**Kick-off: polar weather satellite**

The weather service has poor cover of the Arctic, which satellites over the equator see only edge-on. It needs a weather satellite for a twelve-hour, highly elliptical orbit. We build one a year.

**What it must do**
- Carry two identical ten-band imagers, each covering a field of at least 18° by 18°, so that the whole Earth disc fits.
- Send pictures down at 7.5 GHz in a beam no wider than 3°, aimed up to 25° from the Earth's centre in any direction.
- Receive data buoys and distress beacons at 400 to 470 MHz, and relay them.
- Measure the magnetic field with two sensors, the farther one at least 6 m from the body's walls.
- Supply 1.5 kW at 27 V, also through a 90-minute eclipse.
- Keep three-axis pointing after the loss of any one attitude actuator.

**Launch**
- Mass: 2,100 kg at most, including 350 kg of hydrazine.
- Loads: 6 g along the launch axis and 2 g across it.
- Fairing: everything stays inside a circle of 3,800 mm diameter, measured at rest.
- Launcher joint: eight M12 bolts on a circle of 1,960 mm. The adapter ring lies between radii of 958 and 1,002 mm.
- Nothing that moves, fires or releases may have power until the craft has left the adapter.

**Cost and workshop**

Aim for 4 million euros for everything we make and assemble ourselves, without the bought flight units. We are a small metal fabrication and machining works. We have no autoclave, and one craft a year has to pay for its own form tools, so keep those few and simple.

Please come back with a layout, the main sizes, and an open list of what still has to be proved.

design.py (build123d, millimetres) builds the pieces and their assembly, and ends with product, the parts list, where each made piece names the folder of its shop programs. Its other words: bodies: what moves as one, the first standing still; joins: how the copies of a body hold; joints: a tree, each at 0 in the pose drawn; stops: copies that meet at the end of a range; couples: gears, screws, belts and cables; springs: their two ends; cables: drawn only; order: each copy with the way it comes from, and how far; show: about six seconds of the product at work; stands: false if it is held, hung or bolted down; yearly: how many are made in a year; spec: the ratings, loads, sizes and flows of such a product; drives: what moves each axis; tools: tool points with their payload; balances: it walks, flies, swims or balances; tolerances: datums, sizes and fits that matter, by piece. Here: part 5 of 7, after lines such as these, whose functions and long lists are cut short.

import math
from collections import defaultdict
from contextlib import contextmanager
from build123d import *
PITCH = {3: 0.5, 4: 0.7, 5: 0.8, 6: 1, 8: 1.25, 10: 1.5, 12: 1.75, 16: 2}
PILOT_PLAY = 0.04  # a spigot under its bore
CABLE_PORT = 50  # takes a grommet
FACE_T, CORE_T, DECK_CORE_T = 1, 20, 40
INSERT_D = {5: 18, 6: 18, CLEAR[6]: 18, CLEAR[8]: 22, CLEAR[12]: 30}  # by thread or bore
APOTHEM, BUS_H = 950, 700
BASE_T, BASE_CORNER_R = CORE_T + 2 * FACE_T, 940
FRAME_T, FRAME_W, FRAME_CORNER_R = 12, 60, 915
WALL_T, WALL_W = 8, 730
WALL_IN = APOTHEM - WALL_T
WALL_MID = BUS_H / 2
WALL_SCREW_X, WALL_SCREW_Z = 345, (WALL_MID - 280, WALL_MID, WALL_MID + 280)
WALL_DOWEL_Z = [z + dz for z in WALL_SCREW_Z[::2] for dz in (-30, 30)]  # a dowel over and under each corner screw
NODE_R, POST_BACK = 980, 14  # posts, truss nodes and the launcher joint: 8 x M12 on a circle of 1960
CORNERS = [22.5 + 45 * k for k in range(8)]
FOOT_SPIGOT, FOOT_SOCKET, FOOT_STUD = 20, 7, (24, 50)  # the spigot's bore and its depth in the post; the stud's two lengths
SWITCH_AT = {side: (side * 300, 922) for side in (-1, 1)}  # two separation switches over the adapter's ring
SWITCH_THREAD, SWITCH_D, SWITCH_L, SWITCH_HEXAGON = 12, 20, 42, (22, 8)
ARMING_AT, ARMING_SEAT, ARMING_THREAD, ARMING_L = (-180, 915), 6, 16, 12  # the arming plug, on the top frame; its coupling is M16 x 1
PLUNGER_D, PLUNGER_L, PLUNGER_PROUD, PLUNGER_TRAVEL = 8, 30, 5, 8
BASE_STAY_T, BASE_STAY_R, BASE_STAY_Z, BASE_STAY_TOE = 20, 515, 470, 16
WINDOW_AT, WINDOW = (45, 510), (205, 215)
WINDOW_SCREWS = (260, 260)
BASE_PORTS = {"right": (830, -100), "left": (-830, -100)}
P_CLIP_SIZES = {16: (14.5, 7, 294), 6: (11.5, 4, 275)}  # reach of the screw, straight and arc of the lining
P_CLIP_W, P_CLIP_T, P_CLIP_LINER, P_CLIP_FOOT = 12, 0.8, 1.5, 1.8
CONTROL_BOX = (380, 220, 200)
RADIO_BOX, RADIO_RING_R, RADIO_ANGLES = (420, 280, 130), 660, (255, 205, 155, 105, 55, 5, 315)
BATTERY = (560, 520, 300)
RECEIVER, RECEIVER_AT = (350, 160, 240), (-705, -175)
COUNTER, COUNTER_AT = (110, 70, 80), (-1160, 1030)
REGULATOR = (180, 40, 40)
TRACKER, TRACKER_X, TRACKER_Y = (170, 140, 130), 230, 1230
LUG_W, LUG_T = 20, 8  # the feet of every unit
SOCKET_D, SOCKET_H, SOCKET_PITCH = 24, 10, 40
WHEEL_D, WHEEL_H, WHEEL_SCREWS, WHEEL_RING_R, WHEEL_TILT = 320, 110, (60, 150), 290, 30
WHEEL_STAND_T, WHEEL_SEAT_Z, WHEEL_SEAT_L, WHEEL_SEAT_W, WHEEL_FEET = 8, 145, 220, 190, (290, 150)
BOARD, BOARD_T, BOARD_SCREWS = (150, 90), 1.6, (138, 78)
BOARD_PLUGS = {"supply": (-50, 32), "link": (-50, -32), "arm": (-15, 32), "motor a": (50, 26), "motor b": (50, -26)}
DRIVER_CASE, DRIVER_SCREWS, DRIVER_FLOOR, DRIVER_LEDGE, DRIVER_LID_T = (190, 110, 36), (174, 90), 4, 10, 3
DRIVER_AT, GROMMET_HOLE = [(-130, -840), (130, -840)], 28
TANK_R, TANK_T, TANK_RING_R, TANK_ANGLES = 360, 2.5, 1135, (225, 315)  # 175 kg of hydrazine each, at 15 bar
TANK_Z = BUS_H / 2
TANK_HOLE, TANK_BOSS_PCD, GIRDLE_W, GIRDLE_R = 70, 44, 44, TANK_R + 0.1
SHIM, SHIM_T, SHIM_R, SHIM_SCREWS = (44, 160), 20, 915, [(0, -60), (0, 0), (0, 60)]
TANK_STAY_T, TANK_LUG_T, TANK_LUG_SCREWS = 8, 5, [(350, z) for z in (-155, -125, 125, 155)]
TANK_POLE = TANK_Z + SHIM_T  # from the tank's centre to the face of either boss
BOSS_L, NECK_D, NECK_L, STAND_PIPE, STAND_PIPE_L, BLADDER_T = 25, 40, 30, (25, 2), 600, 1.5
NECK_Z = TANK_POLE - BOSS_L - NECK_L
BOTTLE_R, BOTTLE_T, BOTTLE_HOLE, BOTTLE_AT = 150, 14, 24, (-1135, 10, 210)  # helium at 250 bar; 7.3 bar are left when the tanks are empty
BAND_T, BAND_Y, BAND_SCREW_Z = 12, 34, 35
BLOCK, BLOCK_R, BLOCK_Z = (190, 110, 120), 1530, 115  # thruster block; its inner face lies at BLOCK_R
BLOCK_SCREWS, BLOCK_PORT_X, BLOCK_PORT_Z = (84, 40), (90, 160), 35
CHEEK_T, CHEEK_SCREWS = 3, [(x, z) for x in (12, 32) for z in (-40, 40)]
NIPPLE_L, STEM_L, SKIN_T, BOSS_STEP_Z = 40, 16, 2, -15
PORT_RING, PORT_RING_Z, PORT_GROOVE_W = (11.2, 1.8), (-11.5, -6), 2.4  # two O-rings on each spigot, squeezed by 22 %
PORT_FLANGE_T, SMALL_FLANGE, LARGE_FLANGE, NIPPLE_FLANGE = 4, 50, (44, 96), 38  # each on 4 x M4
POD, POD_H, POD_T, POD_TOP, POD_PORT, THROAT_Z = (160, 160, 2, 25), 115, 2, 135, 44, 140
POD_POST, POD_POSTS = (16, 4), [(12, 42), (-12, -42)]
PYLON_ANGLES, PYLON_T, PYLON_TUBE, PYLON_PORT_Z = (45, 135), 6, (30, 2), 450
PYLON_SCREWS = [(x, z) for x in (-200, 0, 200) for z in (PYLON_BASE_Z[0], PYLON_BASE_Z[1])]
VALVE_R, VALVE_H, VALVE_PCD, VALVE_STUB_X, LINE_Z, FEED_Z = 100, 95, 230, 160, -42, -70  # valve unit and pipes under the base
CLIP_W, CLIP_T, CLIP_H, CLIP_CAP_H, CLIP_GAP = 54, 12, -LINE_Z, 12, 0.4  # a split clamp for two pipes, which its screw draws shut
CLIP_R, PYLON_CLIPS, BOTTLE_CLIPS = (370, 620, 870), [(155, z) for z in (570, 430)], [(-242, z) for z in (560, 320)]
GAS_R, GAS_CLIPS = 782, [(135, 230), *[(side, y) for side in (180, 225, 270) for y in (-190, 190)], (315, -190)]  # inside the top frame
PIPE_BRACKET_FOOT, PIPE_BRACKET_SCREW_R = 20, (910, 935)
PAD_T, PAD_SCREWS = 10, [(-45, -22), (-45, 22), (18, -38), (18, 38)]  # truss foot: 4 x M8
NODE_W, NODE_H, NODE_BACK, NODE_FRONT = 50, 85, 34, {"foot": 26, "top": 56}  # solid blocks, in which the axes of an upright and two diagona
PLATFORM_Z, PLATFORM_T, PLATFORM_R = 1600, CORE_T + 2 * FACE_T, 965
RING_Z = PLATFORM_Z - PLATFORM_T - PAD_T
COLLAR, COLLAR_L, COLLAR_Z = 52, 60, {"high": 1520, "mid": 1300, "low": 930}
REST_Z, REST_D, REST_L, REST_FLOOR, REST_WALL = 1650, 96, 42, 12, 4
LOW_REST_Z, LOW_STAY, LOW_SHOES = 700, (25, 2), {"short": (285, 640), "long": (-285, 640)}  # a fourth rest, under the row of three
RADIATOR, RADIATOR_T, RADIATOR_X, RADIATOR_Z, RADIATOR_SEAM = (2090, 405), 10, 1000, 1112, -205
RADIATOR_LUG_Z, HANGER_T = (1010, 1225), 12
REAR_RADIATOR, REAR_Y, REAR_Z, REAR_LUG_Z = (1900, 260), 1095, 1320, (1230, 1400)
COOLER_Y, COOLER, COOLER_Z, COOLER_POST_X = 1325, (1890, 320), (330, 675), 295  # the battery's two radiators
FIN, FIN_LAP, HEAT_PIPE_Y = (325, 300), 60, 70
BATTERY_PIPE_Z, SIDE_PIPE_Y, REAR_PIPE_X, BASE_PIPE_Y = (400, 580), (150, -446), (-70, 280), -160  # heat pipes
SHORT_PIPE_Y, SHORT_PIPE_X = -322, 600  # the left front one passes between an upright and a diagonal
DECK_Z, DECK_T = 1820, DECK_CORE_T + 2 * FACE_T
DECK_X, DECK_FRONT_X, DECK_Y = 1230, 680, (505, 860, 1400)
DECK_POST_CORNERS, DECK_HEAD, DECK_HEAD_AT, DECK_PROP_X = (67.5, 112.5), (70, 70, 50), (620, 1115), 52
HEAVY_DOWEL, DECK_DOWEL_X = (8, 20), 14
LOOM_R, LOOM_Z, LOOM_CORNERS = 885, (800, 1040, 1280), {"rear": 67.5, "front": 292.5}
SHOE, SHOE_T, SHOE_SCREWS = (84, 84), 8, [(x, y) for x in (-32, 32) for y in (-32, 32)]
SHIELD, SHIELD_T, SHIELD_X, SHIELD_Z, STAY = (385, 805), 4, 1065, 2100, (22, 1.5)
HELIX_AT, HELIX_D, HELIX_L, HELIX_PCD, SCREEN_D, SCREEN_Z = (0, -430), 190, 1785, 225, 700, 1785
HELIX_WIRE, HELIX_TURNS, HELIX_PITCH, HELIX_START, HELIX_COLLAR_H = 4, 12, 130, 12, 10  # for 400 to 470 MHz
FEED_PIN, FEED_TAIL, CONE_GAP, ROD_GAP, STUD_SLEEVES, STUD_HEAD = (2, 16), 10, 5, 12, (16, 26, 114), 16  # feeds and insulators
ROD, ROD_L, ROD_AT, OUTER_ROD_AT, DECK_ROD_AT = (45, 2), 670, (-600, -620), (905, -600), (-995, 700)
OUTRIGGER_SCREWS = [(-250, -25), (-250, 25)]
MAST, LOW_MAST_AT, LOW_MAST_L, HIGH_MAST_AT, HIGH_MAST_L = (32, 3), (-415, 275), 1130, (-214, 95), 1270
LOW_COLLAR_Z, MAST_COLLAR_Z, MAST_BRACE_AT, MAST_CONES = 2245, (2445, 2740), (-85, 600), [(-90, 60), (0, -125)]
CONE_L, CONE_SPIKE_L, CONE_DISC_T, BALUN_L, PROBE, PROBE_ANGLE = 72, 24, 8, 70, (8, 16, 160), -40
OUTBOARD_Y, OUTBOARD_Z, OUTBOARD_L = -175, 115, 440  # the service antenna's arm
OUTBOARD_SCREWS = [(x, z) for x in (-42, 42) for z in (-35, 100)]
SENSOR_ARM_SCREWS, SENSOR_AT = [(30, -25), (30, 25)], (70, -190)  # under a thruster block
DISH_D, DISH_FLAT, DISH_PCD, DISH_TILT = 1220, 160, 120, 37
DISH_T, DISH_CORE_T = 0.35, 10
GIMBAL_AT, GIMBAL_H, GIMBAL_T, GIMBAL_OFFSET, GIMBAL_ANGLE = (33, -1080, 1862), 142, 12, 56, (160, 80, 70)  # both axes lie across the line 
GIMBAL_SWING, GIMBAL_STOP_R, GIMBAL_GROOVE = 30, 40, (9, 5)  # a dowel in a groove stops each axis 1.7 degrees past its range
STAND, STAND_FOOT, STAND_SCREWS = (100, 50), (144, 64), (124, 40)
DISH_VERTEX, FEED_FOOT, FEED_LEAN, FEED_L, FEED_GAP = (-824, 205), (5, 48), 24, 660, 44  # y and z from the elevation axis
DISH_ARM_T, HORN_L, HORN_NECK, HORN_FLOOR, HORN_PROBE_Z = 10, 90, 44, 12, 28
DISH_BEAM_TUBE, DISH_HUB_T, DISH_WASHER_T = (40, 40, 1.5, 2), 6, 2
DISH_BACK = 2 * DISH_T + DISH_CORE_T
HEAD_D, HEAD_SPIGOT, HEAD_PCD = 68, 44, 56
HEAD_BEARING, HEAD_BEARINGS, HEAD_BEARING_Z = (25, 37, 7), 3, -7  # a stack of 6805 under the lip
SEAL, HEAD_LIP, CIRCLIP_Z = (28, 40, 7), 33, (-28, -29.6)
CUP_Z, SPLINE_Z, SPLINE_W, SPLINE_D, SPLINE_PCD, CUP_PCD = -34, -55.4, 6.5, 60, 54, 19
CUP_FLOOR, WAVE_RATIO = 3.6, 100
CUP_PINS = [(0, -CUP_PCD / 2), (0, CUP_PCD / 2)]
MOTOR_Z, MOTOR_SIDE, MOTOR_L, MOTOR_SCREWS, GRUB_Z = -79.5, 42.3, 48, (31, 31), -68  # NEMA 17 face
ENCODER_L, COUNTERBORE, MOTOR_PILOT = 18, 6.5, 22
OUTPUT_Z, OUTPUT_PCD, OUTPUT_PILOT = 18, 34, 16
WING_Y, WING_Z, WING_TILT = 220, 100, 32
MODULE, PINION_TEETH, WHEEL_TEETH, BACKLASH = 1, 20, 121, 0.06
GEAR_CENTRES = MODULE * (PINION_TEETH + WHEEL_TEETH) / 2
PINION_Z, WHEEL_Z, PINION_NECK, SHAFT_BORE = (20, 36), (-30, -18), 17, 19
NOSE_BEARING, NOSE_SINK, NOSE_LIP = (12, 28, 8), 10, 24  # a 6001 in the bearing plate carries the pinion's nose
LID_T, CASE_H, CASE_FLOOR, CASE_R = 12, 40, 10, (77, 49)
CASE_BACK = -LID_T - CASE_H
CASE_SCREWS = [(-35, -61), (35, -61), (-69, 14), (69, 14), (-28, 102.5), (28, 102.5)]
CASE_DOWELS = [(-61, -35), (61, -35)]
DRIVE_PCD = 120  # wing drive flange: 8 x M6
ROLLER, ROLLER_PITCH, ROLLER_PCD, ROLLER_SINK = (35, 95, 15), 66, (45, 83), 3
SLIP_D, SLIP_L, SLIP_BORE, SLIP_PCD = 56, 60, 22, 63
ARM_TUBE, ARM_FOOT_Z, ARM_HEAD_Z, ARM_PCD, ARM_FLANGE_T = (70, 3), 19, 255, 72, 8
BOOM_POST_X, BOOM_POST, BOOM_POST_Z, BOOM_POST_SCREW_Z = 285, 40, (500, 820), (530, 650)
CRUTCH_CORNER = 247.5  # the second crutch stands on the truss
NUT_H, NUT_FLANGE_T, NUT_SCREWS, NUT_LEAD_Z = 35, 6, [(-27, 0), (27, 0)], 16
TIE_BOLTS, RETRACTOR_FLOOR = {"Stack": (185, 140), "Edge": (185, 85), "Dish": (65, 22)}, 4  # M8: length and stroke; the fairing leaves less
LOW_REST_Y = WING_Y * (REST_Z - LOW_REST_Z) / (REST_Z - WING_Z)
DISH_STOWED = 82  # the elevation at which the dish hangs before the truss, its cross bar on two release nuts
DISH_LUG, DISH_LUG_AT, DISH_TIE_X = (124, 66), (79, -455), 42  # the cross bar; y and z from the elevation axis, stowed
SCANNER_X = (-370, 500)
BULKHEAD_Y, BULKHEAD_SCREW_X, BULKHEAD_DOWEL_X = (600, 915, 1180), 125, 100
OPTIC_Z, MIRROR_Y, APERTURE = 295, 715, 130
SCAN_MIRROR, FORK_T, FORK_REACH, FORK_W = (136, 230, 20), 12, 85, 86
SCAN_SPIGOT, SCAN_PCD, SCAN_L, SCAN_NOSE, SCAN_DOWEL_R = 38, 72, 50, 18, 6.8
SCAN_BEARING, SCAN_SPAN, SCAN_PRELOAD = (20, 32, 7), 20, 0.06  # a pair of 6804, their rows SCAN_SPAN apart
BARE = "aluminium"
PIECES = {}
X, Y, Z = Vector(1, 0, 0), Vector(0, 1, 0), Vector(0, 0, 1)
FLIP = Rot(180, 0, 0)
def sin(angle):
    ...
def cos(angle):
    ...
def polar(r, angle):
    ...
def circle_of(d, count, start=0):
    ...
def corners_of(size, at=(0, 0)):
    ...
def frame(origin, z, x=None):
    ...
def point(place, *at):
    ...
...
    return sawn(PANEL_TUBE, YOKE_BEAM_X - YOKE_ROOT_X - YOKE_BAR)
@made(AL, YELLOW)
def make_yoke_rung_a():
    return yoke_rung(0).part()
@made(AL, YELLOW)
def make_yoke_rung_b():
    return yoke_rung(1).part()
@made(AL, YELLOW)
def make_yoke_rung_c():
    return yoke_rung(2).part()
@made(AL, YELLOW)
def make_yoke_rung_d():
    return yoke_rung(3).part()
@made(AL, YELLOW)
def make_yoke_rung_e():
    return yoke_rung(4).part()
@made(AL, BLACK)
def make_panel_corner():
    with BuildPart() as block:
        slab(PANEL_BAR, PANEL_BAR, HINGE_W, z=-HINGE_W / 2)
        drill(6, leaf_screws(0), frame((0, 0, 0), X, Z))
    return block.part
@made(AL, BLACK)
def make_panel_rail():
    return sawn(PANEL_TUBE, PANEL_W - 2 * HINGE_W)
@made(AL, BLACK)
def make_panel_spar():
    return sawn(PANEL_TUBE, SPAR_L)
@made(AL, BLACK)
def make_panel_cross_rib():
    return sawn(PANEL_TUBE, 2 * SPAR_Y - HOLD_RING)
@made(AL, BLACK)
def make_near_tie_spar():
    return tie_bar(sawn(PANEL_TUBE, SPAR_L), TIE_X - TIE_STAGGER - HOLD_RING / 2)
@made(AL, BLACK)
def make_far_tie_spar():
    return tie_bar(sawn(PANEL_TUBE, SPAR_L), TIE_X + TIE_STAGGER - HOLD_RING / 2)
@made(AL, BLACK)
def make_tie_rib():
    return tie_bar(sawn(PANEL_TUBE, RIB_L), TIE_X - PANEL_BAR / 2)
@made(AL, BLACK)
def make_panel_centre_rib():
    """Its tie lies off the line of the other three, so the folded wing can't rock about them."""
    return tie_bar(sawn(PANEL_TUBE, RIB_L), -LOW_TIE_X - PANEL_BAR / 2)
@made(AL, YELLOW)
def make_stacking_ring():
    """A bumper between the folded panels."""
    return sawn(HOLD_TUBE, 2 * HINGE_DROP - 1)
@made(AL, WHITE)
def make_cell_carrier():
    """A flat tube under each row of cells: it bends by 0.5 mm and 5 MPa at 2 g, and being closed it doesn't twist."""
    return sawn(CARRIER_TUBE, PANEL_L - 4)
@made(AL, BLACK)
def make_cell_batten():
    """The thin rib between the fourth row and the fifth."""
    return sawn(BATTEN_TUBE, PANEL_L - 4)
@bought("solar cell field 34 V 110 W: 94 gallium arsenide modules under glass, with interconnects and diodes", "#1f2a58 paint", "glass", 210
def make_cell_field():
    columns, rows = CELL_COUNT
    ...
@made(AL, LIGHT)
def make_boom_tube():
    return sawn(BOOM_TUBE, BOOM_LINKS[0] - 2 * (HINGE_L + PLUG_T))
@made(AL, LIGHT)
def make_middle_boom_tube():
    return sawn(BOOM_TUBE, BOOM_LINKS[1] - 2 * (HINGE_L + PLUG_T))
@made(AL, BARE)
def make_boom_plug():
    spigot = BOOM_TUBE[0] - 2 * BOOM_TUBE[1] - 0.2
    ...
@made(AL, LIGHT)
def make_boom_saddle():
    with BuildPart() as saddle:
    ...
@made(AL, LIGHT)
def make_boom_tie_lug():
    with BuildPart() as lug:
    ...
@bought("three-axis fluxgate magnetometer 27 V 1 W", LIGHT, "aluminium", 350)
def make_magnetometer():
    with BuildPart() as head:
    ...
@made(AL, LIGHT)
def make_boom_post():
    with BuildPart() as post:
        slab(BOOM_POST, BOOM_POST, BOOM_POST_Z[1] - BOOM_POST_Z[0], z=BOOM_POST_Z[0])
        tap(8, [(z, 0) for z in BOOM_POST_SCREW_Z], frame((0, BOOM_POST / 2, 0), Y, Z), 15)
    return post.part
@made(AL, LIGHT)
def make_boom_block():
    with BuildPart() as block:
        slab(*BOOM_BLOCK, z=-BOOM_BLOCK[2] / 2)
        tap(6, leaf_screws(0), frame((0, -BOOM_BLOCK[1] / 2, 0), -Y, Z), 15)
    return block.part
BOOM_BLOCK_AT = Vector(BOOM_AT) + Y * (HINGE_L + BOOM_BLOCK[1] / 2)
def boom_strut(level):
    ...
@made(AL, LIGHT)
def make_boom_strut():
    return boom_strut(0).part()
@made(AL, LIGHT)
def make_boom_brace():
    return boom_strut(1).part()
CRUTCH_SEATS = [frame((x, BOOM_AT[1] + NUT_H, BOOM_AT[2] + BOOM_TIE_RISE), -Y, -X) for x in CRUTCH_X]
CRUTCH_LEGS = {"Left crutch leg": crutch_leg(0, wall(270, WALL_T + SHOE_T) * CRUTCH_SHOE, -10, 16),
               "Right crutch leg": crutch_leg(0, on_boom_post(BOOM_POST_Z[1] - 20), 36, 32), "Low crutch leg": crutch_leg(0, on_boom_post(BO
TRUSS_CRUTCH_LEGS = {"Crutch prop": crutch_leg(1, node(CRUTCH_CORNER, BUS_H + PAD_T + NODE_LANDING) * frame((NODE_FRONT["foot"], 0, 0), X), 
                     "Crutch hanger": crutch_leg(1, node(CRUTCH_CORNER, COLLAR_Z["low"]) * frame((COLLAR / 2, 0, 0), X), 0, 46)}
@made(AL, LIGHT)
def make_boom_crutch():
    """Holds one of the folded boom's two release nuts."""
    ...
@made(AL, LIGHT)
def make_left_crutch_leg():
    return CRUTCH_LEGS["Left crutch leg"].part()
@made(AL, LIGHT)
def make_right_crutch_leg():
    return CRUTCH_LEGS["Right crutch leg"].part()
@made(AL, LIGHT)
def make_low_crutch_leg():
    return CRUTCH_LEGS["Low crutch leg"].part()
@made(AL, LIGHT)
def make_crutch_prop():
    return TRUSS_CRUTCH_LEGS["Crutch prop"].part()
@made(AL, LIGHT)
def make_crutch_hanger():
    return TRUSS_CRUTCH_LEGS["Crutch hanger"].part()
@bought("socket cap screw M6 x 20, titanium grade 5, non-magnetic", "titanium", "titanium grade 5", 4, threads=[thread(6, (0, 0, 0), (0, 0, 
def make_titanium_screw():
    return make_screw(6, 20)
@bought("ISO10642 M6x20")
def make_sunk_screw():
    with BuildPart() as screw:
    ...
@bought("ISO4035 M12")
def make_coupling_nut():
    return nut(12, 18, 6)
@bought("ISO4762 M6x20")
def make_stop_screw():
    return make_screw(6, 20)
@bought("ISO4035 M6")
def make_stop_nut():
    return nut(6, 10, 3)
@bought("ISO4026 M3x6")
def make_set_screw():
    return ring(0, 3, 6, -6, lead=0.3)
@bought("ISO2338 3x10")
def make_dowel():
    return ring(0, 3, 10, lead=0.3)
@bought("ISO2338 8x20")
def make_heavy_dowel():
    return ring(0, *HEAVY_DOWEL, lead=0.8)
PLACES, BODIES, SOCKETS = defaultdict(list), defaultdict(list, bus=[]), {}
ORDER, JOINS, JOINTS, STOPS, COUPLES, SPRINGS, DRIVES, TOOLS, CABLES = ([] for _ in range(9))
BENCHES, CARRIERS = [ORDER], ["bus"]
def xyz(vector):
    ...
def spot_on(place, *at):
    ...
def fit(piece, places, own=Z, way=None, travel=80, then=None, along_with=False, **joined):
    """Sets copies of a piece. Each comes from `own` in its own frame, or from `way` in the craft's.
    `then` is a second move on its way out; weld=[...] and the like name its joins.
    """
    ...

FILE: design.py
def screws(size, length, face, spots=((0, 0),), z=0, under=False, reach=10, then=None):
    """Socket screws with their heads at z over a face, or hanging under it."""
    name = f"Screw M{size}x{length}"
    PIECES[name] = {"bought": f"ISO4762 M{size}x{length}"}
    return fit(name, [face * Pos(*spot, z) * Rot(180 * under, 0, 0) for spot in spots], travel=length + reach, then=then)


def grommets(face, spots, t, hole=CABLE_PORT):
    """In a plate that stands t high on a face."""
    name = f"Grommet {hole}x{t}"
    PIECES[name] = {"bought": f"split grommet for a hole of {hole} in {t} mm, silicone", "finish": "black rubber", "material": "silicone", "grams": round(hole * (t + 6) / 90)}
    fit(name, [face * Pos(*spot) for spot in spots], travel=t + 10)


def sandwich(skin, core, z, t, buried, inserts):
    """A panel t thick, laid up from its underside at z; once it is cured, the inserts are potted on a template of their screws."""
    lower, floor = fit(skin, Pos(0, 0, z)), Pos(0, 0, z + FACE_T)
    filling = [name for piece, places in buried.items() for name in fit(piece, [floor * place for place in places], way=Z, glue=lower)]
    cells = fit(core, floor, glue=lower + filling)
    fit(skin, Pos(0, 0, z + t - FACE_T), glue=cells + filling)
    for bore, spots in inserts.items():
        size, d = f"M{bore}" if bore in PITCH else f"{bore}", INSERT_D[bore]
        PIECES[f"Insert {size}x{t}"] = {"bought": f"potted sandwich panel insert {size} through, {d} x {t}", "finish": BARE, "material": "aluminium",
                                        "grams": round(d * d * t / 700), **({"threads": [thread(bore, (0, 0, t), (0, 0, 0))]} if bore in PITCH else {})}
        fit(f"Insert {size}x{t}", [Pos(*spot, z) for spot in spots], travel=t + 10, glue=cells)


@contextmanager
def aside(group, way, travel=200):
    """What is fitted inside this block is built on the bench, and then goes in as one."""
    BENCHES.append([])
    yield
    ORDER.append({"group": group, "steps": BENCHES.pop()})
    BENCHES[-1].append({"put": [f"@{group}"], "from": xyz(way), "travel": travel})


@contextmanager
def riding(body):
    CARRIERS.append(body)
    yield
    CARRIERS.pop()


def joint(name, on, moves, place, kind="hinge", **more):
    JOINTS.append({"name": name, "type": kind, "on": on, "moves": moves, "at": spot_on(place, 0, 0, 0), "axis": xyz(heading(place, Z)), **more})


def mount(piece, size, place, length=20, then=None):
    """A bought unit on its feet."""
    name, = fit(piece, place, then=then)
    screws(6, length, place, feet_of(size), LUG_T, then=then)
    SOCKETS[name] = place * Pos(0, 0, size[2] + SOCKET_H)


def bearing(code, place, own, turning, **seated):
    fit(f"Bearing {code} outer", place, own, **seated)
    with riding(turning):
        return fit(f"Bearing {code} inner", place, along_with=True)


def release_nut(name, place):
    fit("Release nut", place)
    screws(6, 16, place, NUT_SCREWS, NUT_FLANGE_T)
    SOCKETS[name] = place * NUT_LEAD


def tie_bolt(name, kind, seat, bar, after):
    """Drawn back, as in flight; its slide takes it into the release nut once the joints in `after` are stowed."""
    stroke = TIE_BOLTS[kind][1]
    parts = fit(f"{kind} retractor", seat, travel=50, glue=bar)
    with riding(name):
        parts += fit(f"{kind} bolt", seat * Pos(0, 0, RETRACTOR_FLOOR + stroke), along_with=True)
    joint(name, CARRIERS[-1], name, seat * FLIP, "slide", range=[0, stroke], after=after, holds_by=parts)


# ======== Drives

def gear_head(name, place, output, shaft_piece, clock=0):
    """Stepper, strain wave set and output shaft in one housing; gives the shaft, the motor and the reducer."""
    on, rotor, turned_place = CARRIERS[-1], f"{name} rotor", place * Rot(0, 0, clock)
    width, motor_place = HEAD_BEARING[2], place * Pos(0, 0, MOTOR_Z)
    with aside(f"{name} gear head", heading(place, -Z), 80):
        housing = fit("Gear head housing", place)
        rings = [ring for k in range(HEAD_BEARINGS) for ring in bearing(6805, place * Pos(0, 0, HEAD_BEARING_Z - (k + 1) * width), -Z, output, glue=housing)]
        fit("Bore circlip", place * Pos(0, 0, CIRCLIP_Z[0] - 1.5), -Z)
        fit("Shaft seal", place * Pos(0, 0, 3 - SEAL[2]), press=housing)
        with riding(output):
            shaft = fit(shaft_piece, turned_place, press=rings)
            fit("Bearing spacer", place * Pos(0, 0, CUP_Z), -Z)
            cup = fit("Flexspline", turned_place, -Z)
            screws(3, 10, turned_place, circle_of(CUP_PCD, 6), CUP_Z - CUP_FLOOR, under=True)
            fit("Cup pin", [turned_place * Pos(*at, CUP_Z - CUP_FLOOR) * FLIP for at in CUP_PINS], press=shaft)
        fit("Circular spline", place, -Z)
        with aside(f"{name} motor", heading(place, -Z), 60):
            fit("Motor adapter", place)
            motor = fit("Stepper stator", motor_place, -Z)
            with riding(rotor):
                motor += fit("Stepper rotor", motor_place, along_with=True)
            screws(3, 10, motor_place, corners_of(MOTOR_SCREWS), 6)
            with riding(rotor):
                plug = fit("Wave generator", place)
                fit("Set screw", place * frame((0, 8, GRUB_Z), Y), travel=45)
        screws(3, 25, motor_place, circle_of(SPLINE_PCD, 4), 5, under=True)
    joint(rotor, on, rotor, place)
    SOCKETS[f"{name} motor"] = motor_place * Pos(0, 0, -MOTOR_L - ENCODER_L) * FLIP
    return shaft, motor, plug + cup


def wing_drive(side, place, wing):
    name, arm, pinion, out = f"{side} wing", f"{side} arm", f"{side} pinion", heading(place, Z)
    floor, turned_place = CASE_BACK + CASE_FLOOR, place * Rot(0, 0, 90)
    joint(name, "bus", arm, place, range=[-180, 180])
    joint(pinion, "bus", pinion, place * Pos(0, GEAR_CENTRES))
    with aside(f"{name} drive", -out):
        plate = fit("Bearing plate", place)
        fit("Dowel", [place * Pos(*at, -LID_T - 5) for at in CASE_DOWELS], -Z, press=plate)
        fit("Main bearing outer", place * Pos(0, 0, -ROLLER_SINK))
        with riding(arm):
            fit("Main bearing inner", place * Pos(0, 0, -ROLLER_SINK), along_with=True)
        screws(4, 16, place, circle_of(ROLLER_PCD[1], 8), ROLLER[2] - ROLLER_SINK - 4.4)
        nose = bearing(6001, place * Pos(0, GEAR_CENTRES, -NOSE_SINK), Z, pinion, glue=plate)
        with riding(arm):
            wheel = fit("Drive wheel", turned_place, -Z)
            screws(4, 35, place, circle_of(ROLLER_PCD[0], 8), WHEEL_Z[0], under=True)
        with aside(f"{name} gear case", -out):
            case = fit("Gear case", place)
            JOINS.append(bearing(6805, place * Pos(0, 0, floor - HEAD_BEARING[2]), Z, arm, glue=case) + wheel + ["press"])
            shaft, motor, reducer = gear_head(name, place * Pos(0, GEAR_CENTRES, CASE_BACK), pinion, "Pinion shaft", 180 / PINION_TEETH)
            screws(5, 20, place * Pos(0, GEAR_CENTRES), circle_of(HEAD_PCD, 4, 45), floor)
        JOINS.append(nose + shaft + ["press"])
        screws(5, 50, place, CASE_SCREWS, CASE_BACK, under=True)
        fit("Slip ring stator", place * Pos(0, 0, CASE_BACK), -Z, travel=160)
        with riding(arm):
            fit("Slip ring rotor", place * Pos(0, 0, CASE_BACK) * Rot(0, 0, 180), along_with=True)
            fit("Set screw", place * frame((0, -(SLIP_BORE - PILOT_PLAY) / 2 - 6, SLIP_END + 5), -Y))
        screws(3, 10, place, circle_of(SLIP_PCD, 3, -90), CASE_BACK - 3, under=True)
    screws(6, 20, place, circle_of(DRIVE_PCD, 8, 22.5), WALL_T)
    with riding(arm):
        with aside(f"{name} arm", out):
            foot = fit("Arm foot", place)
            tube = fit("Arm tube", place * Pos(0, 0, ARM_FOOT_Z), weld=foot)
            fit("Arm flange", wing * frame((WALL_IN + ARM_HEAD_Z - ARM_FLANGE_T, 0, 0), X, Y), weld=tube)
            fit("Shaft liner", place, -Z, glue=foot)
        screws(4, 16, place, circle_of(ROLLER_PCD[0], 8), ARM_FOOT_Z + 3)
    COUPLES.append({"follows": pinion, "drive": name, "ratio": -WHEEL_TEETH / PINION_TEETH, "between": shaft + wheel})
    COUPLES.append({"follows": f"{name} rotor", "drive": pinion, "ratio": -WAVE_RATIO, "between": reducer, "unit": True})
    DRIVES.append({"joint": name, "by": motor, "rated": 40, "peak": 80, "speed": 0.27})  # the driver holds this motor to 0.6 A, which spares the spur teeth


def gimbal_axis(name, place, output, limits):
    joint(name, CARRIERS[-1], output, place, range=list(limits))
    _, motor, reducer = gear_head(name, place, output, "Gimbal shaft")
    screws(5, 20, place, circle_of(HEAD_PCD, 4, 45), GIMBAL_T)
    COUPLES.append({"follows": f"{name} rotor", "drive": name, "ratio": -WAVE_RATIO, "between": reducer, "unit": True})
    DRIVES.append({"joint": name, "by": motor, "rated": 24, "peak": 38, "speed": 1})


def gimbal():
    with aside("gimbal stand", Z):
        fit("Gimbal stand", STAND_PLACE, weld=fit("Gimbal foot", STAND_PLACE))
    screws(6, 20, STAND_PLACE, corners_of(STAND_SCREWS), SHOE_T)
    gimbal_axis("dish azimuth", AZIMUTH, "gimbal", AZIMUTH_RANGE)
    with riding("gimbal"):
        with aside("gimbal bracket", -Y):
            bracket, sunk = fit("Gimbal bracket", AZIMUTH * Pos(0, 0, OUTPUT_Z)), HEAVY_DOWEL[1] / 2
            fit("Heavy dowel", [AZIMUTH * Pos(-GIMBAL_STOP_R, 0, OUTPUT_Z + sunk) * FLIP, ELEVATION * Pos(GIMBAL_STOP_R, 0, GIMBAL_T - sunk)], travel=20, press=bracket)
        screws(4, 20, AZIMUTH, circle_of(OUTPUT_PCD, 4, 45), OUTPUT_Z + GIMBAL_T)
        gimbal_axis("dish elevation", ELEVATION, "dish", ELEVATION_RANGE)


def dish_antenna():
    arm_place = ELEVATION * Pos(0, 0, OUTPUT_Z)
    dish, feed = (arm_place * seat * frame((0, 0, DISH_ARM_T / 2), Y, X) for seat in (DISH_SEAT, FEED_SEAT))
    lock, hub_screws = arm_place * DISH_HANGING * frame((*DISH_LUG_AT, DISH_ARM_T / 2), -X, Z), circle_of(DISH_PCD, 4, 45)
    head = arm_place * FEED_SEAT * Pos(0, SHIELD_T + FEED_L, (DISH_ARM_T - FEED_HEAD_T) / 2)
    with riding("dish"):
        with aside("dish", X):
            arm = fit("Dish arm", arm_place)
            lug = fit("Dish lock lug", lock, weld=arm)
            fit("Dish hub", dish * Pos(0, 0, -DISH_BACK - DISH_HUB_T), weld=fit("Dish beam", arm_place * Pos(0, 0, DISH_ARM_T / 2) * dish_beam().place, -Z, weld=lug))
            foot = fit("Feed foot", feed, weld=arm)
            tubes = fit("Feed tube", [feed * Pos(side * FEED_GAP / 2, 0, SHIELD_T) for side in (-1, 1)], weld=foot)
            fit("Feed spacer", feed * Pos(0, 0, FEED_SPACER_Z), travel=100, weld=tubes)
            fit("Feed head", head, Y, weld=tubes)
            horn, = fit("Feed horn", head * HORN_FACE)
            screws(6, 16, head * HORN_FACE, z=HORN_FLOOR - 6, reach=HORN_L)
            fit("Horn probe", head * HORN_FACE * HORN_PROBE)
            for n, at in enumerate(circle_of(2 * DISH_TIE_X, 2), 1):
                tie_seat(lock * Pos(*at), lug, f"dish tie {n}", {"dish elevation": DISH_STOWED}, "Dish")
            core = fit("Dish core", dish * Pos(0, 0, -DISH_T), glue=fit("Dish", dish * Pos(0, 0, DISH_T - DISH_BACK)))
            fit("Dish spacer", [dish * Pos(*at, DISH_T - DISH_BACK) for at in hub_screws], glue=core)
            fit("Dish", dish, glue=core)
            fit("Dish washer", [dish * Pos(*at) for at in hub_screws])
            screws(5, 20, dish, hub_screws, DISH_WASHER_T)
        screws(4, 20, arm_place, circle_of(OUTPUT_PCD, 4, 45), DISH_ARM_T)
    SOCKETS["horn"] = head * HORN_FACE * HORN_PROBE * Pos(0, 0, SOCKET_H)
    TOOLS.append({"on": horn, "at": spot_on(head * HORN_FACE, 0, 0, HORN_L), "payload_kg": 0})


def reaction_wheel(k, stand):
    name, seat = f"wheel {k}", stand * WHEEL_SEAT
    with aside(name, Z):
        fit("Wheel stand", stand)
        motor = fit("Wheel case", seat)
        with riding(name):
            motor += fit("Wheel rotor", seat, along_with=True)
        screws(6, 20, seat, corners_of(WHEEL_SCREWS), -WHEEL_STAND_T, under=True)
    screws(6, 30, stand, corners_of(WHEEL_FEET), -BASE_T, under=True)
    joint(name, "bus", name, seat)
    DRIVES.append({"joint": name, "by": motor, "rated": 0.2, "peak": 0.2, "speed": 18000})
    SOCKETS[name] = seat * Pos(0, 0, WHEEL_H + SOCKET_H)


# ======== Bus and propulsion

WINGS = {"right": frame((0, WING_Y, WING_Z), (0, -sin(WING_TILT), cos(WING_TILT)), X)}
WINGS["left"] = WINGS["right"] * Rot(0, 0, 180)
DRIVE_PLACES = {"right": wall(0) * Pos(WING_Y, WING_Z), "left": wall(180) * Pos(-WING_Y, WING_Z)}


def bus_frame():
    buried = {"Base frame": [Pos()], "Buried heat pipe": BURIED_PIPE_PLACES, "Stay pad": [Pos(*at) for at in BASE_STAY_SPOTS]}
    sandwich("Base panel", "Base core", 0, BASE_T, buried, BASE_INSERTS)
    grommets(Pos(), BASE_PORTS.values(), BASE_T)
    for a, post in zip(CORNERS, fit("Corner post", [node(a, BASE_T) for a in CORNERS])):
        fit("Post web", node(a, WALL_MID), X, travel=30, glue=[post])
    fit("Foot stud", [node(a, BASE_T + FOOT_SOCKET) * FLIP for a in CORNERS])
    fit("Launcher foot", [node(a, 0) * FLIP for a in CORNERS])
    for a in CORNERS:
        fit("Base stay", Rot(0, 0, a) * frame((0, BASE_STAY_T / 2, 0), -Y, X), way=Z)
        screws(8, 35, node(a, BASE_STAY_Z) * frame((-POST_BACK - BASE_STAY_TOE, 0, 0), -X))
    screws(8, 35, Pos(), BASE_STAY_SPOTS, under=True)
    fit("Top frame", Pos(0, 0, BUS_H - FRAME_T))
    screws(12, 35, Pos(), [polar(NODE_R, a) for a in CORNERS], BUS_H)
    for d, place in P_CLIP_PLACES.items():
        name = f"P-clip {d} mm, band 12 wide, rubber-lined steel, M5"
        PIECES[f"P clip band {d}"] = {"bought": name, "finish": "stainless steel", "material": "stainless steel", "grams": 5}
        PIECES[f"P clip liner {d}"] = {"bought": name, "finish": "black rubber", "material": "rubber EPDM", "grams": 1.5}
        fit(f"P clip band {d}", place)
        fit(f"P clip liner {d}", place, along_with=True)
        screws(5, 12, place, [(P_CLIP_SIZES[d][0], 0)], P_CLIP_FOOT)


def separation_switches():
    for k, (side, at) in enumerate(SWITCH_AT.items(), 1):
        name, seat = f"separation plunger {k}", Pos(*at) * FLIP
        parts = fit("Separation switch", seat)
        with riding(name):
            parts += fit("Separation plunger", seat, along_with=True)
        joint(name, "bus", name, Pos(*at, -SWITCH_L), "slide", range=[0, PLUNGER_TRAVEL], holds_by=parts)
        SOCKETS["separation switch", side] = Pos(*at, STEM_L)
    fit("Arming socket", Pos(*ARMING_AT, BUS_H))
    SOCKETS["arming"] = Pos(*ARMING_AT, BUS_H - STEM_L) * FLIP


def equipment():
    fit("Base heat pipe", [Pos(0, BASE_PIPE_Y) * Rot(0, 0, half) for half in (180, 0)], travel=BUS_H, glue=["Base panel-2"])
    for k, stand in enumerate(WHEEL_STANDS, 1):
        reaction_wheel(k, stand)
    for piece, place in zip(["Power regulator"] + ["Control box"] * 3 + ["Computer"] + ["Control box"] * 3, BOX_PLACES):
        mount(piece, CONTROL_BOX, place)
    for k, at in enumerate(DRIVER_AT, 1):
        place = Pos(*at, BASE_T)
        with aside(f"driver {k}", Z, 300):
            fit("Driver case", place)
            fit("Driver board", place * Pos(0, 0, DRIVER_LEDGE))
            screws(3, 10, place, corners_of(BOARD_SCREWS), DRIVER_LEDGE + BOARD_T)
            fit("Driver lid", place * Pos(0, 0, DRIVER_CASE[2]))
            grommets(place * Pos(0, 0, DRIVER_CASE[2]), BOARD_PLUGS.values(), DRIVER_LID_T, GROMMET_HOLE)
        screws(5, 50, place, corners_of(DRIVER_SCREWS), DRIVER_CASE[2] + DRIVER_LID_T)


def gas_bottle():
    centre = frame(BOTTLE_AT, Y, X)
    with aside("gas bottle", -X):
        shells = []
        for end, fitting in ((centre, "Bottle port"), (centre * FLIP, "Bottle plug")):
            shells = fit("Bottle shell", end * Pos(0, 0, BOTTLE_R - BOTTLE_T) * FLIP, -Z, weld=shells)
            fit(fitting, end * Pos(0, 0, BOTTLE_R), weld=shells)
            fit("Bottle band", end * Pos(0, 0, BAND_Y), travel=160, weld=shells)
    screws(6, 20, wall(180), BAND_SCREWS, under=True)


def cone_antenna(name, place, disc):
    fit("Feed through", place)
    fit("Cone antenna", place * Pos(0, 0, CONE_GAP), glue=fit("Cone insulator", place, glue=disc))
    SOCKETS[name] = place * Pos(0, 0, -FEED_TAIL) * FLIP


def outboard_arm():
    root = wall(180, WALL_T) * OUTBOARD_ON_WALL
    post, stem = root * frame((0, -OUTBOARD_BAR[1] / 2, SENSOR_POST_AT), -Y, X), root * STEM_SEAT
    with aside("outboard arm", -X):
        foot = fit("Outboard foot", root)
        arm = fit("Outboard arm", root * Pos(0, 0, SHOE_T), weld=foot)
        brace = fit("Outboard brace", root * OUTBOARD_BRACE.place, way=Z, weld=foot)
        fit("Outboard tip", root * Pos(0, 0, SHOE_T + OUTBOARD_L), weld=arm + brace)
        fit("Sensor plate", post * Pos(0, 0, SENSOR_POST_L), weld=fit("Sensor post", post, weld=arm))
        spur = fit("Antenna spur", root * frame((OUTBOARD_BAR[0] / 2, 0, SPUR_AT), X, Z), weld=arm)
        cap = fit("Mast cap", stem * Pos(0, 0, ANTENNA_STEM_L), weld=fit("Antenna stem", stem, weld=spur))
        fit("Sun sensor", [post * Pos(*at, SENSOR_POST_L + SHOE_T) for at in SUN_SENSORS])
        screws(6, 20, post, SUN_SENSORS, SENSOR_POST_L, under=True)
        screen = stem * Pos(0, 0, ANTENNA_STEM_L + CONE_DISC_T)
        cone_antenna("service cone", screen * Pos(0, 0, SKIN_T), fit("Cone screen", screen, glue=cap))
    screws(6, 16, root, OUTBOARD_SCREWS, SHOE_T)


def boom_bracket():
    shoe = wall(270, WALL_T) * CRUTCH_SHOE
    with aside("boom bracket", -Y):
        post = fit("Boom post", Pos(BOOM_POST_X, -APOTHEM - BOOM_POST / 2))
        struts = fit("Boom strut", boom_strut(0).place, weld=post)
        for level in (-1, 1):
            struts += fit("Boom brace", boom_strut(level).place, way=Z * level, weld=post)
        fit("Boom block", Pos(BOOM_BLOCK_AT), X, weld=struts)
        left, *right = CRUTCH_LEGS
        crutch = fit("Boom crutch", CRUTCH_SEATS[0], weld=[name for piece in right for name in fit(piece, CRUTCH_LEGS[piece].place, weld=post)])
        fit("Strut shoe", shoe, -Z, weld=fit(left, CRUTCH_LEGS[left].place, -Z, weld=crutch))
    screws(8, 20, wall(270), [(BOOM_POST_X, z) for z in BOOM_POST_SCREW_Z], under=True, reach=220, then=Z * 400)
    screws(6, 16, shoe, SHOE_SCREWS, SHOE_T)
    release_nut("boom nut 1", CRUTCH_SEATS[0])


def battery_and_radiators():
    mount("Battery", BATTERY, wall(90, WALL_T) * BATTERY_ON_WALL, 16)
    fit("Battery heater", list(BATTERY_HEATERS.values()), glue=["Battery-1"])
    fit("Radiator post", [wall(90, WALL_T) * Pos(*at) for at in COOLER_POSTS])
    screws(12, 30, wall(90), COOLER_POSTS, under=True)
    for z, pipe_z in zip(COOLER_Z, BATTERY_PIPE_Z):
        place = frame((0, COOLER_Y, z), Y, -X)
        pipes = fit("Battery heat pipe", [frame((0, 0, pipe_z), Y, X * side) for side in (-1, 1)], glue=["Battery-1"])
        panel = fit("Battery radiator", place, glue=pipes)
        screws(12, 30, place, COOLER_SCREWS, RADIATOR_T)
    for end in (place, place * Rot(0, 0, 180)):
        fin = fit("Radiator fin", end * Pos(0, 0, RADIATOR_T))
        screws(6, 20, end, FIN_SCREWS, 2 * RADIATOR_T)
        fit("Heat pipe", [end * Pos(0, y) for y in (-HEAT_PIPE_Y, HEAT_PIPE_Y)], -Z, glue=panel + fin)


def side_panels():
    with aside("right side", X):
        fit("Right panel", wall(0))
        wing_drive("right", DRIVE_PLACES["right"], WINGS["right"])
    with aside("left side", -X):
        fit("Left panel", wall(180))
        fit("Window frame", wall(180, WALL_T) * Pos(*WINDOW_AT))
        screws(6, 16, wall(180), corners_of(WINDOW_SCREWS, WINDOW_AT), 2 * WALL_T)
        wing_drive("left", DRIVE_PLACES["left"], WINGS["left"])
        outboard_arm()
        gas_bottle()
    fit("Front panel", wall(270))
    with aside("battery side", Y):
        fit("Battery panel", wall(90))
        battery_and_radiators()
    fit("Tank panel", [wall(a) for a in TANK_ANGLES])
    for a in PYLON_ANGLES:
        fit("Pylon panel", wall(a))
        grommets(wall(a), [(0, PYLON_PORT_Z)], WALL_T)
    for k in range(8):
        screws(6, 20, wall(45 * k), WALL_SCREWS, WALL_T)
        for side, post in ((-1, k or 8), (1, k + 1)):
            fit("Heavy dowel", [wall(45 * k) * Pos(side * WALL_SCREW_X, z, WALL_T - HEAVY_DOWEL[1]) for z in WALL_DOWEL_Z], travel=30, press=[f"Corner post-{post}"])


def port_fitting(piece, port, spots):
    with aside(f"{piece.lower()} {len(PLACES[piece]) + 1}", heading(port, Z), 40):
        fitting = fit(piece, port)
        for z in reversed(PORT_RING_Z):
            fit("Port ring", port * Pos(0, 0, z), -Z, travel=STEM_L)
    screws(4, 12, port, spots, PORT_FLANGE_T)
    return fitting


def thruster_block(angle):
    place = Rot(0, 0, angle) * Pos(BLOCK_R, 0, BLOCK_Z)
    clocks = {"Canted thruster": (0 if cos(angle) > 0 else 180) - angle - 45}
    with aside(f"thruster block {angle}", heading(place, X)):
        fit("Thruster block", place)
        fit("Block heater", place * HEATER_PORT)
        nipple, *_ = [port_fitting(piece, place * port * Rot(0, 0, clocks.get(piece, 0)), spots) for piece, (ports, spots) in FITTINGS.items() for port in ports]
        for name, seat in POD_SEATS.items():
            pod = place * seat * Pos(0, 0, POD_TOP)
            with aside(f"{name} pod {angle}", heading(pod, Z)):
                lid = fit(f"{name} pod lid", pod)
                fit("Pod post", [pod * Pos(*at) * FLIP for at in POD_POSTS], weld=lid)
                fit("Pod shell", pod * FLIP, weld=lid)
            screws(6, 150, pod, POD_POSTS, POD_T)
    return nipple

def tank(angle):
    """Gives the tank's outlet and gas inlet, and the nipple of its thruster block."""
    side = Rot(0, 0, angle)
    up, block = side * Pos(TANK_RING_R, 0, TANK_Z), side * Pos(BLOCK_R, 0, BLOCK_Z)
    pole, shell = Pos(0, 0, TANK_POLE), Pos(0, 0, TANK_T - TANK_R)
    lugs = [wall(angle, WALL_T) * Pos(0, TANK_Z) * Rot(0, 0, half) for half in (0, 180)]
    cheeks = {hand: block * frame((0, hand * (BLOCK[1] + CHEEK_T) / 2 + CHEEK_T / 2, 0), -Y, X) for hand in (-1, 1)}
    fit("Tank shim", side * Pos(SHIM_R, 0, -SHIM_T), -Z)
    fit("Tank shim", side * Pos(SHIM_R, 0, BUS_H))
    with aside(f"tank module {angle}", heading(side, X), 300):
        outlet = fit("Outlet boss", up * FLIP * pole)
        fit("Stand pipe cap", up * Pos(0, 0, STAND_PIPE_L - NECK_Z), weld=fit("Stand pipe", up * Pos(0, 0, -NECK_Z), weld=outlet))
        lower = fit("Lower tank shell", up * shell, -Z, travel=2 * TANK_R, weld=outlet)
        fit("Block cheek", list(cheeks.values()), X, weld=lower)
        with aside(f"bladder {angle}", Z, 2 * TANK_R):
            fit("Bladder clamp", up * Pos(0, 0, -NECK_Z - 16), -Z, crimp=fit("Bladder", up, crimp=outlet))
        with aside(f"tank {angle} dome", Z, 2 * TANK_R):  # only the girth seam, far from the rubber, is welded with the bladder in
            inlet = fit("Gas boss", up * pole)
            upper = fit("Tank shell", up * FLIP * shell, -Z, weld=inlet + lower)
        girdle = fit("Tank girdle", up, travel=2 * TANK_R, weld=lower + upper)
        fit("Tank lug", lugs, X, weld=girdle)
        fit("Tank heater", up * Rot(0, 0, 180), X, glue=girdle)
        for end, z, way in ((up * FLIP, -SHIM_T - TANK_STAY_T, -Z), (up, BUS_H + SHIM_T, Z)):
            fit("Tank stay", side * Pos(0, 0, z), way)
            screws(6, 20, end * pole, circle_of(TANK_BOSS_PCD, 4, 45), TANK_STAY_T)
        nipple = thruster_block(angle)
        for hand, cheek in cheeks.items():
            screws(6, 14, cheek, CHEEK_SCREWS, CHEEK_T * (hand < 0), under=hand > 0)
        if angle == TANK_ANGLES[0]:
            arm = block * Pos(0, 0, -BLOCK[2] / 2 - SHOE_T)
            fit("Sensor arm", arm, -Z)
            screws(6, 16, arm, SENSOR_ARM_SCREWS, under=True)
            mount("Plasma sensor", COUNTER, arm * SENSOR_SEAT * FLIP, 16)
    for lug in lugs:
        screws(6, 12, lug, TANK_LUG_SCREWS, TANK_LUG_T)
    screws(8, 45, side * Pos(SHIM_R, 0), SHIM_SCREWS, -SHIM_T - TANK_STAY_T, under=True)
    screws(8, 40, side * Pos(SHIM_R, 0), SHIM_SCREWS, BUS_H + SHIM_T + TANK_STAY_T)
    return outlet, inlet, nipple


def pylon(angle):
    place = Rot(0, 0, angle)
    with aside(f"pylon {angle}", heading(place, X)):
        base = fit("Pylon base", wall(angle, WALL_T))
        legs = {side: [leg for level, piece in enumerate(("Lower pylon leg", "Upper pylon leg"))
                       for leg in fit(piece, place * pylon_leg(level, side).place, way=heading(place, Y * side), weld=base)] for side in (-1, 1)}
        fit("Pylon tip", place * BLOCK_SEAT * Pos(0, 0, -PYLON_T), weld=legs[-1] + legs[1])
        for side in (-1, 1):
            fit("Pylon skin", place * pylon_side(side), -Z * side, weld=legs[side])
        nipple = thruster_block(angle)
        screws(6, 20, place * BLOCK_SEAT, corners_of(BLOCK_SCREWS), -PYLON_T, under=True, reach=300, then=Z * 800)
        if angle == PYLON_ANGLES[1]:
            fit("Fill coupling", [place * pylon_side(1) * Pos(*at) * FLIP for at in FILL_VALVES])
            fit("Coupling nut", [place * pylon_side(1) * Pos(*at, SKIN_T) for at in FILL_VALVES], travel=NIPPLE_L + 5)
    screws(6, 14, wall(angle, WALL_T), PYLON_SCREWS, PYLON_T)
    return nipple


def propulsion():
    tanks = {angle: tank(angle) for angle in TANK_ANGLES}
    nipples = {angle: pylon(angle) for angle in PYLON_ANGLES} | {angle: ports[2] for angle, ports in tanks.items()}
    valves = fit("Valve unit", Pos(), -Z)
    screws(6, 20, Pos(), circle_of(VALVE_PCD, 4), -LUG_T, under=True)
    regulator = fit("Gas regulator", REGULATOR_PLACE)
    screws(6, 20, REGULATOR_PLACE, feet_of(REGULATOR), LUG_T)
    fit("Pipe bracket", [Rot(0, 0, a) * frame((0, y + CLIP_T / 2, BUS_H), -Y, X) for a, y in GAS_CLIPS], way=Z)
    screws(5, 30, Pos(), PIPE_BRACKET_SCREWS, BUS_H + PIPE_BRACKET_FOOT)
    seats = BASE_CLIPS + [Rot(0, 0, a) * Pos(GAS_R, y, GAS_Z - CLIP_H) for a, y in GAS_CLIPS]
    seats += [wall(a, WALL_T) * Pos(*at) for a, row in ((PYLON_ANGLES[1], PYLON_CLIPS), (180, BOTTLE_CLIPS)) for at in row]
    fit("Pipe clip", [seat * frame((0, 0, CLIP_H), Y, X) for seat in seats], -Y, travel=20)
    fit("Bottle pipe", Pos(), weld=regulator + ["Bottle port-1"])
    for (angle, (outlet, inlet, _)), gas_pipe in zip(tanks.items(), ("Left gas pipe", "Right gas pipe")):
        fit("Feed pipe", Rot(0, 0, angle), -Z, weld=valves + outlet)
        fit(gas_pipe, Pos(), weld=regulator + inlet)
    for k, piece in enumerate(("Left fill pipe", "Right fill pipe", "Drain pipe"), 1):
        fit(piece, Rot(0, 0, PYLON_ANGLES[1]), -Z, travel=400, weld=valves + [f"Fill coupling-{k}"])
    for k, piece in enumerate(("Vent pipe", "Charge pipe"), 4):
        fit(piece, Pos(), travel=600, weld=regulator + [f"Fill coupling-{k}"])
    for angle, nipple in nipples.items():
        fit("Thruster pipe", Rot(0, 0, angle), -Z, travel=250, weld=valves + nipple)
    for seat in seats:
        fit("Clip cap", seat * frame((0, 0, CLIP_H), -Y, X), Y, travel=20)
        screws(5, 65, seat, z=CLIP_H + CLIP_CAP_H)


# ======== Truss and payload

def truss():
    collars, legs = {}, defaultdict(list)
    wanted = {((corner + half) % 360, level) for _, corner, level, _ in REST_LEGS.values() for half in (0, 180) if not on_top_node(corner, level)}
    with aside("truss", Z):
        feet = {a: fit("Rear truss foot" if a in DECK_POST_CORNERS else "Truss foot", node(a, BUS_H)) for a in CORNERS}
        nodes, heads = {a: fit("Foot node", node(a, BUS_H + PAD_T), weld=feet[a]) for a in CORNERS[1::2]}, []
        for a in CORNERS:
            upright = fit("Truss upright", node(a, BUS_H + PAD_T + NODE_H * (a in nodes)), weld=nodes.get(a, feet[a]))
            x, y = polar(NODE_R, a)
            sleeves = [(COLLAR_Z[level] - COLLAR_L / 2, "Truss collar", a, level) for level in COLLAR_Z if (a, level) in wanted]
            if abs(x) > abs(y):
                sleeves += [(z, "Side hanger", 0 if x > 0 else 180, None) for z in RADIATOR_LUG_Z]
            elif y > 0:
                sleeves += [(z, "Rear hanger", 90, None) for z in REAR_LUG_Z]
            if a in LOOM_CORNERS.values():
                sleeves += [(z, "Loom bracket", a, None) for z in LOOM_Z]
            for z, piece, facing, level in sorted(sleeves):
                collars[a, level] = fit(piece, Pos(x, y, z) * Rot(0, 0, facing), travel=RING_Z - z + 20, weld=upright)
            if a in nodes:
                heads += upright
            else:
                nodes[a] = collars[a, "high"] = fit("Top node", node(a, RING_Z - NODE_H), weld=upright)
                heads += nodes[a]
        for a in CORNERS[1::2]:
            for side, piece in ((-1, "Counter diagonal"), (1, "Truss diagonal")):
                fit(piece, truss_diagonal(a, side).place, way=Vector(*polar(1, a + side * 22.5)), weld=nodes[a] + nodes[(a + side * 45) % 360])
        top = fit("Truss ring", Pos(0, 0, RING_Z), weld=heads)
        fit("Dish hanger", DISH_HANGER_PLACE, -Y, weld=top)
        for half in (0, 180):
            for name, (y, corner, level, _) in REST_LEGS.items():
                legs[half, y] += fit(f"{name.capitalize()} stay", Rot(0, 0, half) * rest_leg(name).place, way=heading(Rot(0, 0, half + corner), X), travel=120,
                                     weld=collars[(corner + half) % 360, level])
        for (half, y), stays in legs.items():
            fit("Stowage rest", rest_place(half, y), weld=fit("Rest node", rest_place(half, y), weld=stays))
        props = [name for (piece, leg), root in zip(TRUSS_CRUTCH_LEGS.items(), (nodes[CRUTCH_CORNER], collars[CRUTCH_CORNER, "low"])) for name in fit(piece, leg.place, weld=root)]
        fit("Boom crutch", CRUTCH_SEATS[1], weld=props)
        for k, a in enumerate(DECK_POST_CORNERS):
            post, head = DECK_SEATS[2 * k:2 * k + 2]
            collar = fit("Truss collar", post * Pos(0, 0, -DECK_POST_L), travel=DECK_POST_L + 20, weld=fit("Deck post", post, weld=top))
            struts = fit("Deck tie", deck_tie(k).place, weld=collar) + fit("Deck prop", deck_prop(k).place, weld=feet[a])
            fit("Deck head", head, weld=struts)
    for half, y in legs:
        release_nut((half, y), rest_place(half, y) * Pos(0, 0, REST_FLOOR))
    release_nut("boom nut 2", CRUTCH_SEATS[1])
    for side, seat in DISH_NUTS.items():
        release_nut(("dish nut", side), DISH_HANGER_PLACE * seat)
    for z in LOOM_Z:
        grommets(Pos(0, 0, z), [polar(LOOM_R, a) for a in LOOM_CORNERS.values()], SHOE_T)
    for a in CORNERS:
        screws(8, 20, node(a, BUS_H), PAD_SCREWS[:2], PAD_T, reach=4, then=Vector(*polar(-400, a)))
        for side, spot in zip((-1, 1), PAD_SCREWS[2:]):  # in front they pass beside the boom's struts
            screws(8, 20, node(a, BUS_H), [spot], PAD_T, reach=4, then=Vector(*polar(300, a + 50 * side * (225 < a < 315))))


def low_rests():
    for half, hand in ((0, 1), (180, -1)):
        rest, shoes = rest_place(half, hand * LOW_REST_Y, LOW_REST_Z), {name: wall(half, WALL_T) * Pos(hand * y, z) for name, (y, z) in LOW_SHOES.items()}
        with aside(f"low rest {half}", X * hand):
            cup = fit("Stowage rest", rest)
            for name, shoe in shoes.items():
                fit("Strut shoe", shoe, -Z, weld=fit(f"{name.capitalize()} bipod leg", bipod_leg(name, hand).place, -Z, weld=cup))
        for shoe in shoes.values():
            screws(6, 16, shoe, SHOE_SCREWS, SHOE_T)
        release_nut((half, "low"), rest * Pos(0, 0, REST_FLOOR))


def radiators():
    """The heat pipes are bonded at both ends with a filled silicone that leads the heat."""
    def heat_pipe(piece, place):
        nearest = min(RADIO_PLACES, key=lambda radio: (radio.position - point(place, RADIO_RING_R, 0)).length)
        return fit(piece, place, -Z, travel=30, then=heading(place, X) * 700, glue=[f"Transponder-{1 + RADIO_PLACES.index(nearest)}"])

    for k, (side, half) in enumerate(((-1, 180), (1, 0)), 1):
        lanes = [("Side heat pipe", SIDE_PIPE_Y[0]), ("Side heat pipe", SIDE_PIPE_Y[1]) if side > 0 else ("Short heat pipe", SHORT_PIPE_Y)]
        rear, front = (heat_pipe(piece, Pos(0, y) * Rot(0, 0, half)) for piece, y in lanes)
        place = frame((side * (RADIATOR_X + RADIATOR_T / 2) - RADIATOR_T / 2, 0, RADIATOR_Z), X, Y)
        for end, piece, pipes in ((1, "Long radiator", rear + [f"Base heat pipe-{k}"]), (-1, "Short radiator", front)):
            fit(piece, place, Z * side, glue=pipes)
            screws(6, 20, place, hanger_screws(end, RADIATOR_LUG_Z, RADIATOR_Z), RADIATOR_T * (side > 0), under=side < 0)
    pipes = [name for x in REAR_PIPE_X for name in heat_pipe("Rear heat pipe", Pos(x, 0) * Rot(0, 0, 90))]
    fit("Rear radiator", frame((0, REAR_Y, REAR_Z), Y, -X), glue=pipes)
    screws(6, 20, frame((0, REAR_Y, REAR_Z), Y, -X), REAR_SCREWS, RADIATOR_T)


def rod_antenna(name, piece, place, grip, stud="Short stud mount"):
    """On top of plates that are `grip` thick in all."""
    fit("Rod insulator", place)
    with aside(name, Z):
        fit(piece, place * Pos(0, 0, ROD_GAP + ROD_PLUG_T), weld=fit("Rod plug", place * Pos(0, 0, ROD_GAP)))
    fit(stud, place * Pos(0, 0, -grip), -Z, travel=grip + 40)
    SOCKETS[name] = place * Pos(0, 0, -grip - STUD_HEAD) * FLIP


def antenna_platform():
    tall = ON_PLATFORM * Pos(*HELIX_AT)
    with aside("platform", Z, 300):
        buried = {"Platform rim": [Pos()], "Platform heat pipe": [Pos()]}
        sandwich("Antenna platform", "Platform core", PLATFORM_Z - PLATFORM_T, PLATFORM_T, buried, PLATFORM_INSERTS)
        grommets(Pos(0, 0, PLATFORM_Z - PLATFORM_T), PLATFORM_PORTS.values(), PLATFORM_T)
        for place in RADIO_PLACES:
            mount("Transponder", RADIO_BOX, place)
        gimbal()
        fit("Rod foot", ON_PLATFORM * Pos(*ROD_AT))
        rod_antenna("inner rod", "Rod antenna", ON_PLATFORM * Pos(*ROD_AT, SKIN_T), PLATFORM_T + SKIN_T, "Middle stud mount")
    screws(8, 30, ON_PLATFORM, RING_SCREWS)
    radiators()
    mount("Receiver", RECEIVER, ON_PLATFORM * Pos(*RECEIVER_AT), 18)
    with aside("tall antenna", Z):
        screen = fit("Antenna screen", Pos(*HELIX_AT, SCREEN_Z), weld=fit("Antenna pedestal", tall * Pos(0, 0, SHOE_T), weld=fit("Antenna flange", tall)))
        collar = fit("Antenna collar", SCREEN_TOP, weld=screen)
        pin = SCREEN_TOP * Pos(*HELIX_FEED_AT)
        tag = fit("Helix tag", pin * Pos(0, 0, HELIX_START - HELIX_TAG[2] / 2), solder=fit("Feed through", pin))
        helix = fit("Helix wire", SCREEN_TOP * Pos(0, 0, HELIX_START), solder=tag)
        tube = fit("Antenna tube", SCREEN_TOP, travel=HELIX_L, glue=collar + helix)
        fit("Antenna probe", tall * Rot(0, 0, PROBE_ANGLE) * Pos((HELIX_D + PROBE[0]) / 2, 0, HELIX_L - PROBE[2] / 2), X, glue=tube)
    screws(6, 18, tall, circle_of(HELIX_PCD, 6), SHOE_T)
    dish_antenna()
    with aside("outrigger", Z):
        fit("Rod outrigger", OUTRIGGER)
        rod_antenna("outer rod", "Rod antenna", OUTRIGGER * Pos(0, 0, SHOE_T), SHOE_T)
    screws(6, 18, OUTRIGGER, OUTRIGGER_SCREWS, SHOE_T)
    with aside("deck", Z):
        scanner_deck()
    for foot in LEG_FEET:
        screws(6, 20, foot, SHOE_SCREWS, SHOE_T, then=Y * -450 if foot.position.Y > DECK_Y[0] else None)
    screws(12, 65, ON_DECK, DECK_POSTS + DECK_HEADS)
    for at, seat in zip(DECK_DOWELS, ("Deck post-1", "Deck head-1", "Deck post-2", "Deck head-2")):
        fit("Heavy dowel", Pos(*at, DECK_Z - DECK_T - HEAVY_DOWEL[1] / 2), travel=DECK_T + 15, press=[seat])
    for k, x in enumerate(SCANNER_X, 1):
        scanner(k, ON_DECK * Pos(x, 0))
    for place in TRACKER_PLACES:
        mount("Star tracker", TRACKER, place, then=heading(place, Y) * 600)


def masts():
    low, high = MAST_FEET
    head = Pos(*HIGH_MAST_AT, PLATFORM_Z + SHOE_T + HIGH_MAST_L)
    with aside("low mast", Z):
        mast = fit("Low mast", low * Pos(0, 0, SHOE_T), weld=fit("Strut shoe", low))
        fit("Mast collar", Pos(*LOW_MAST_AT, LOW_COLLAR_Z), travel=LOW_MAST_L / 2, weld=mast)
        cap = fit("Mast cap", low * Pos(0, 0, SHOE_T + LOW_MAST_L), weld=mast)
        cone_antenna("low cone", low * Pos(0, 0, SHOE_T + LOW_MAST_L + CONE_DISC_T), cap)
    with aside("high mast", Z):
        mast = fit("High mast", high * Pos(0, 0, SHOE_T), weld=fit("Strut shoe", high))
        for z in MAST_COLLAR_Z:
            fit("Mast collar", Pos(*HIGH_MAST_AT, z), travel=HIGH_MAST_L / 2, weld=mast)
        plate = fit("Mast head", head, weld=mast)
        fit("Strut shoe", BRACE_FOOT, -Z, weld=fit("Mast brace", MAST_BRACE.place, -Z, weld=plate))
        for k, at in enumerate(MAST_CONES):
            cone_antenna(f"high cone {k}", head * Pos(*at, SHOE_T + CONE_DISC_T), fit("Mast cap", head * Pos(*at, SHOE_T), weld=plate))
    for foot in (low, high, BRACE_FOOT):
        screws(6, 18, foot, SHOE_SCREWS, SHOE_T)


def scan_cartridge(name, place, turning, clock=0, motor=True, encoder=True):
    """A shaft in two bearings, with a torque motor, an encoder or both; gives the motor."""
    parts, shaft_place = [], place * Rot(0, 0, clock)
    with aside(name, heading(place, -Z), 60):
        housing = fit("Scan housing", place)
        between = place * Pos(0, 0, SCAN_SEAT_Z + SCAN_BEARING[2])
        rings = bearing(6804, between * Pos(0, 0, RACE_GAP), -Z, turning, glue=housing)
        fit("Outer race spacer", between, -Z)
        with riding(turning):
            fit("Inner race spacer", between * Pos(0, 0, SCAN_PRELOAD / 2), -Z)
        rings += bearing(6804, place * Pos(0, 0, SCAN_SEAT_Z), -Z, turning, glue=housing)
        with riding(turning):
            shaft = fit("Scan shaft", shaft_place, -Z, press=rings)
            fit("Scan spacer", place * Pos(0, 0, SCAN_BEARING_Z))
            fit("Dowel", shaft_place * Pos(SCAN_DOWEL_R, 0, SCAN_NOSE - 6), press=shaft)
        if not motor:
            fit("Balance ring", place * Pos(0, 0, STATOR_Z), -Z, glue=housing)
        for kind, z in [("Scan", STATOR_Z)] * motor + [("Encoder", RESOLVER_Z)] * encoder:
            parts += fit(f"{kind} stator", place * Pos(0, 0, z), -Z, glue=housing)
            with riding(turning):
                parts += fit(f"{kind} rotor", place * Pos(0, 0, z), along_with=True, glue=shaft)
    screws(4, 16, place, circle_of(SCAN_PCD, 3), -SCAN_FLANGE_T, under=True)
    return parts[:2]


def bulkhead_place(place, k):
    return place * frame((0, BULKHEAD_Y[k], OPTIC_Z), Y, -X)


def line_axis(place, side):
    return place * frame((side * (FORK_HALF + FORK_T), MIRROR_Y, OPTIC_Z), -X * side, Y)


def fork_arm(place):
    fit("Scan fork arm", place, -Z)
    screws(5, 20, place, FORK_SCREWS, under=True)
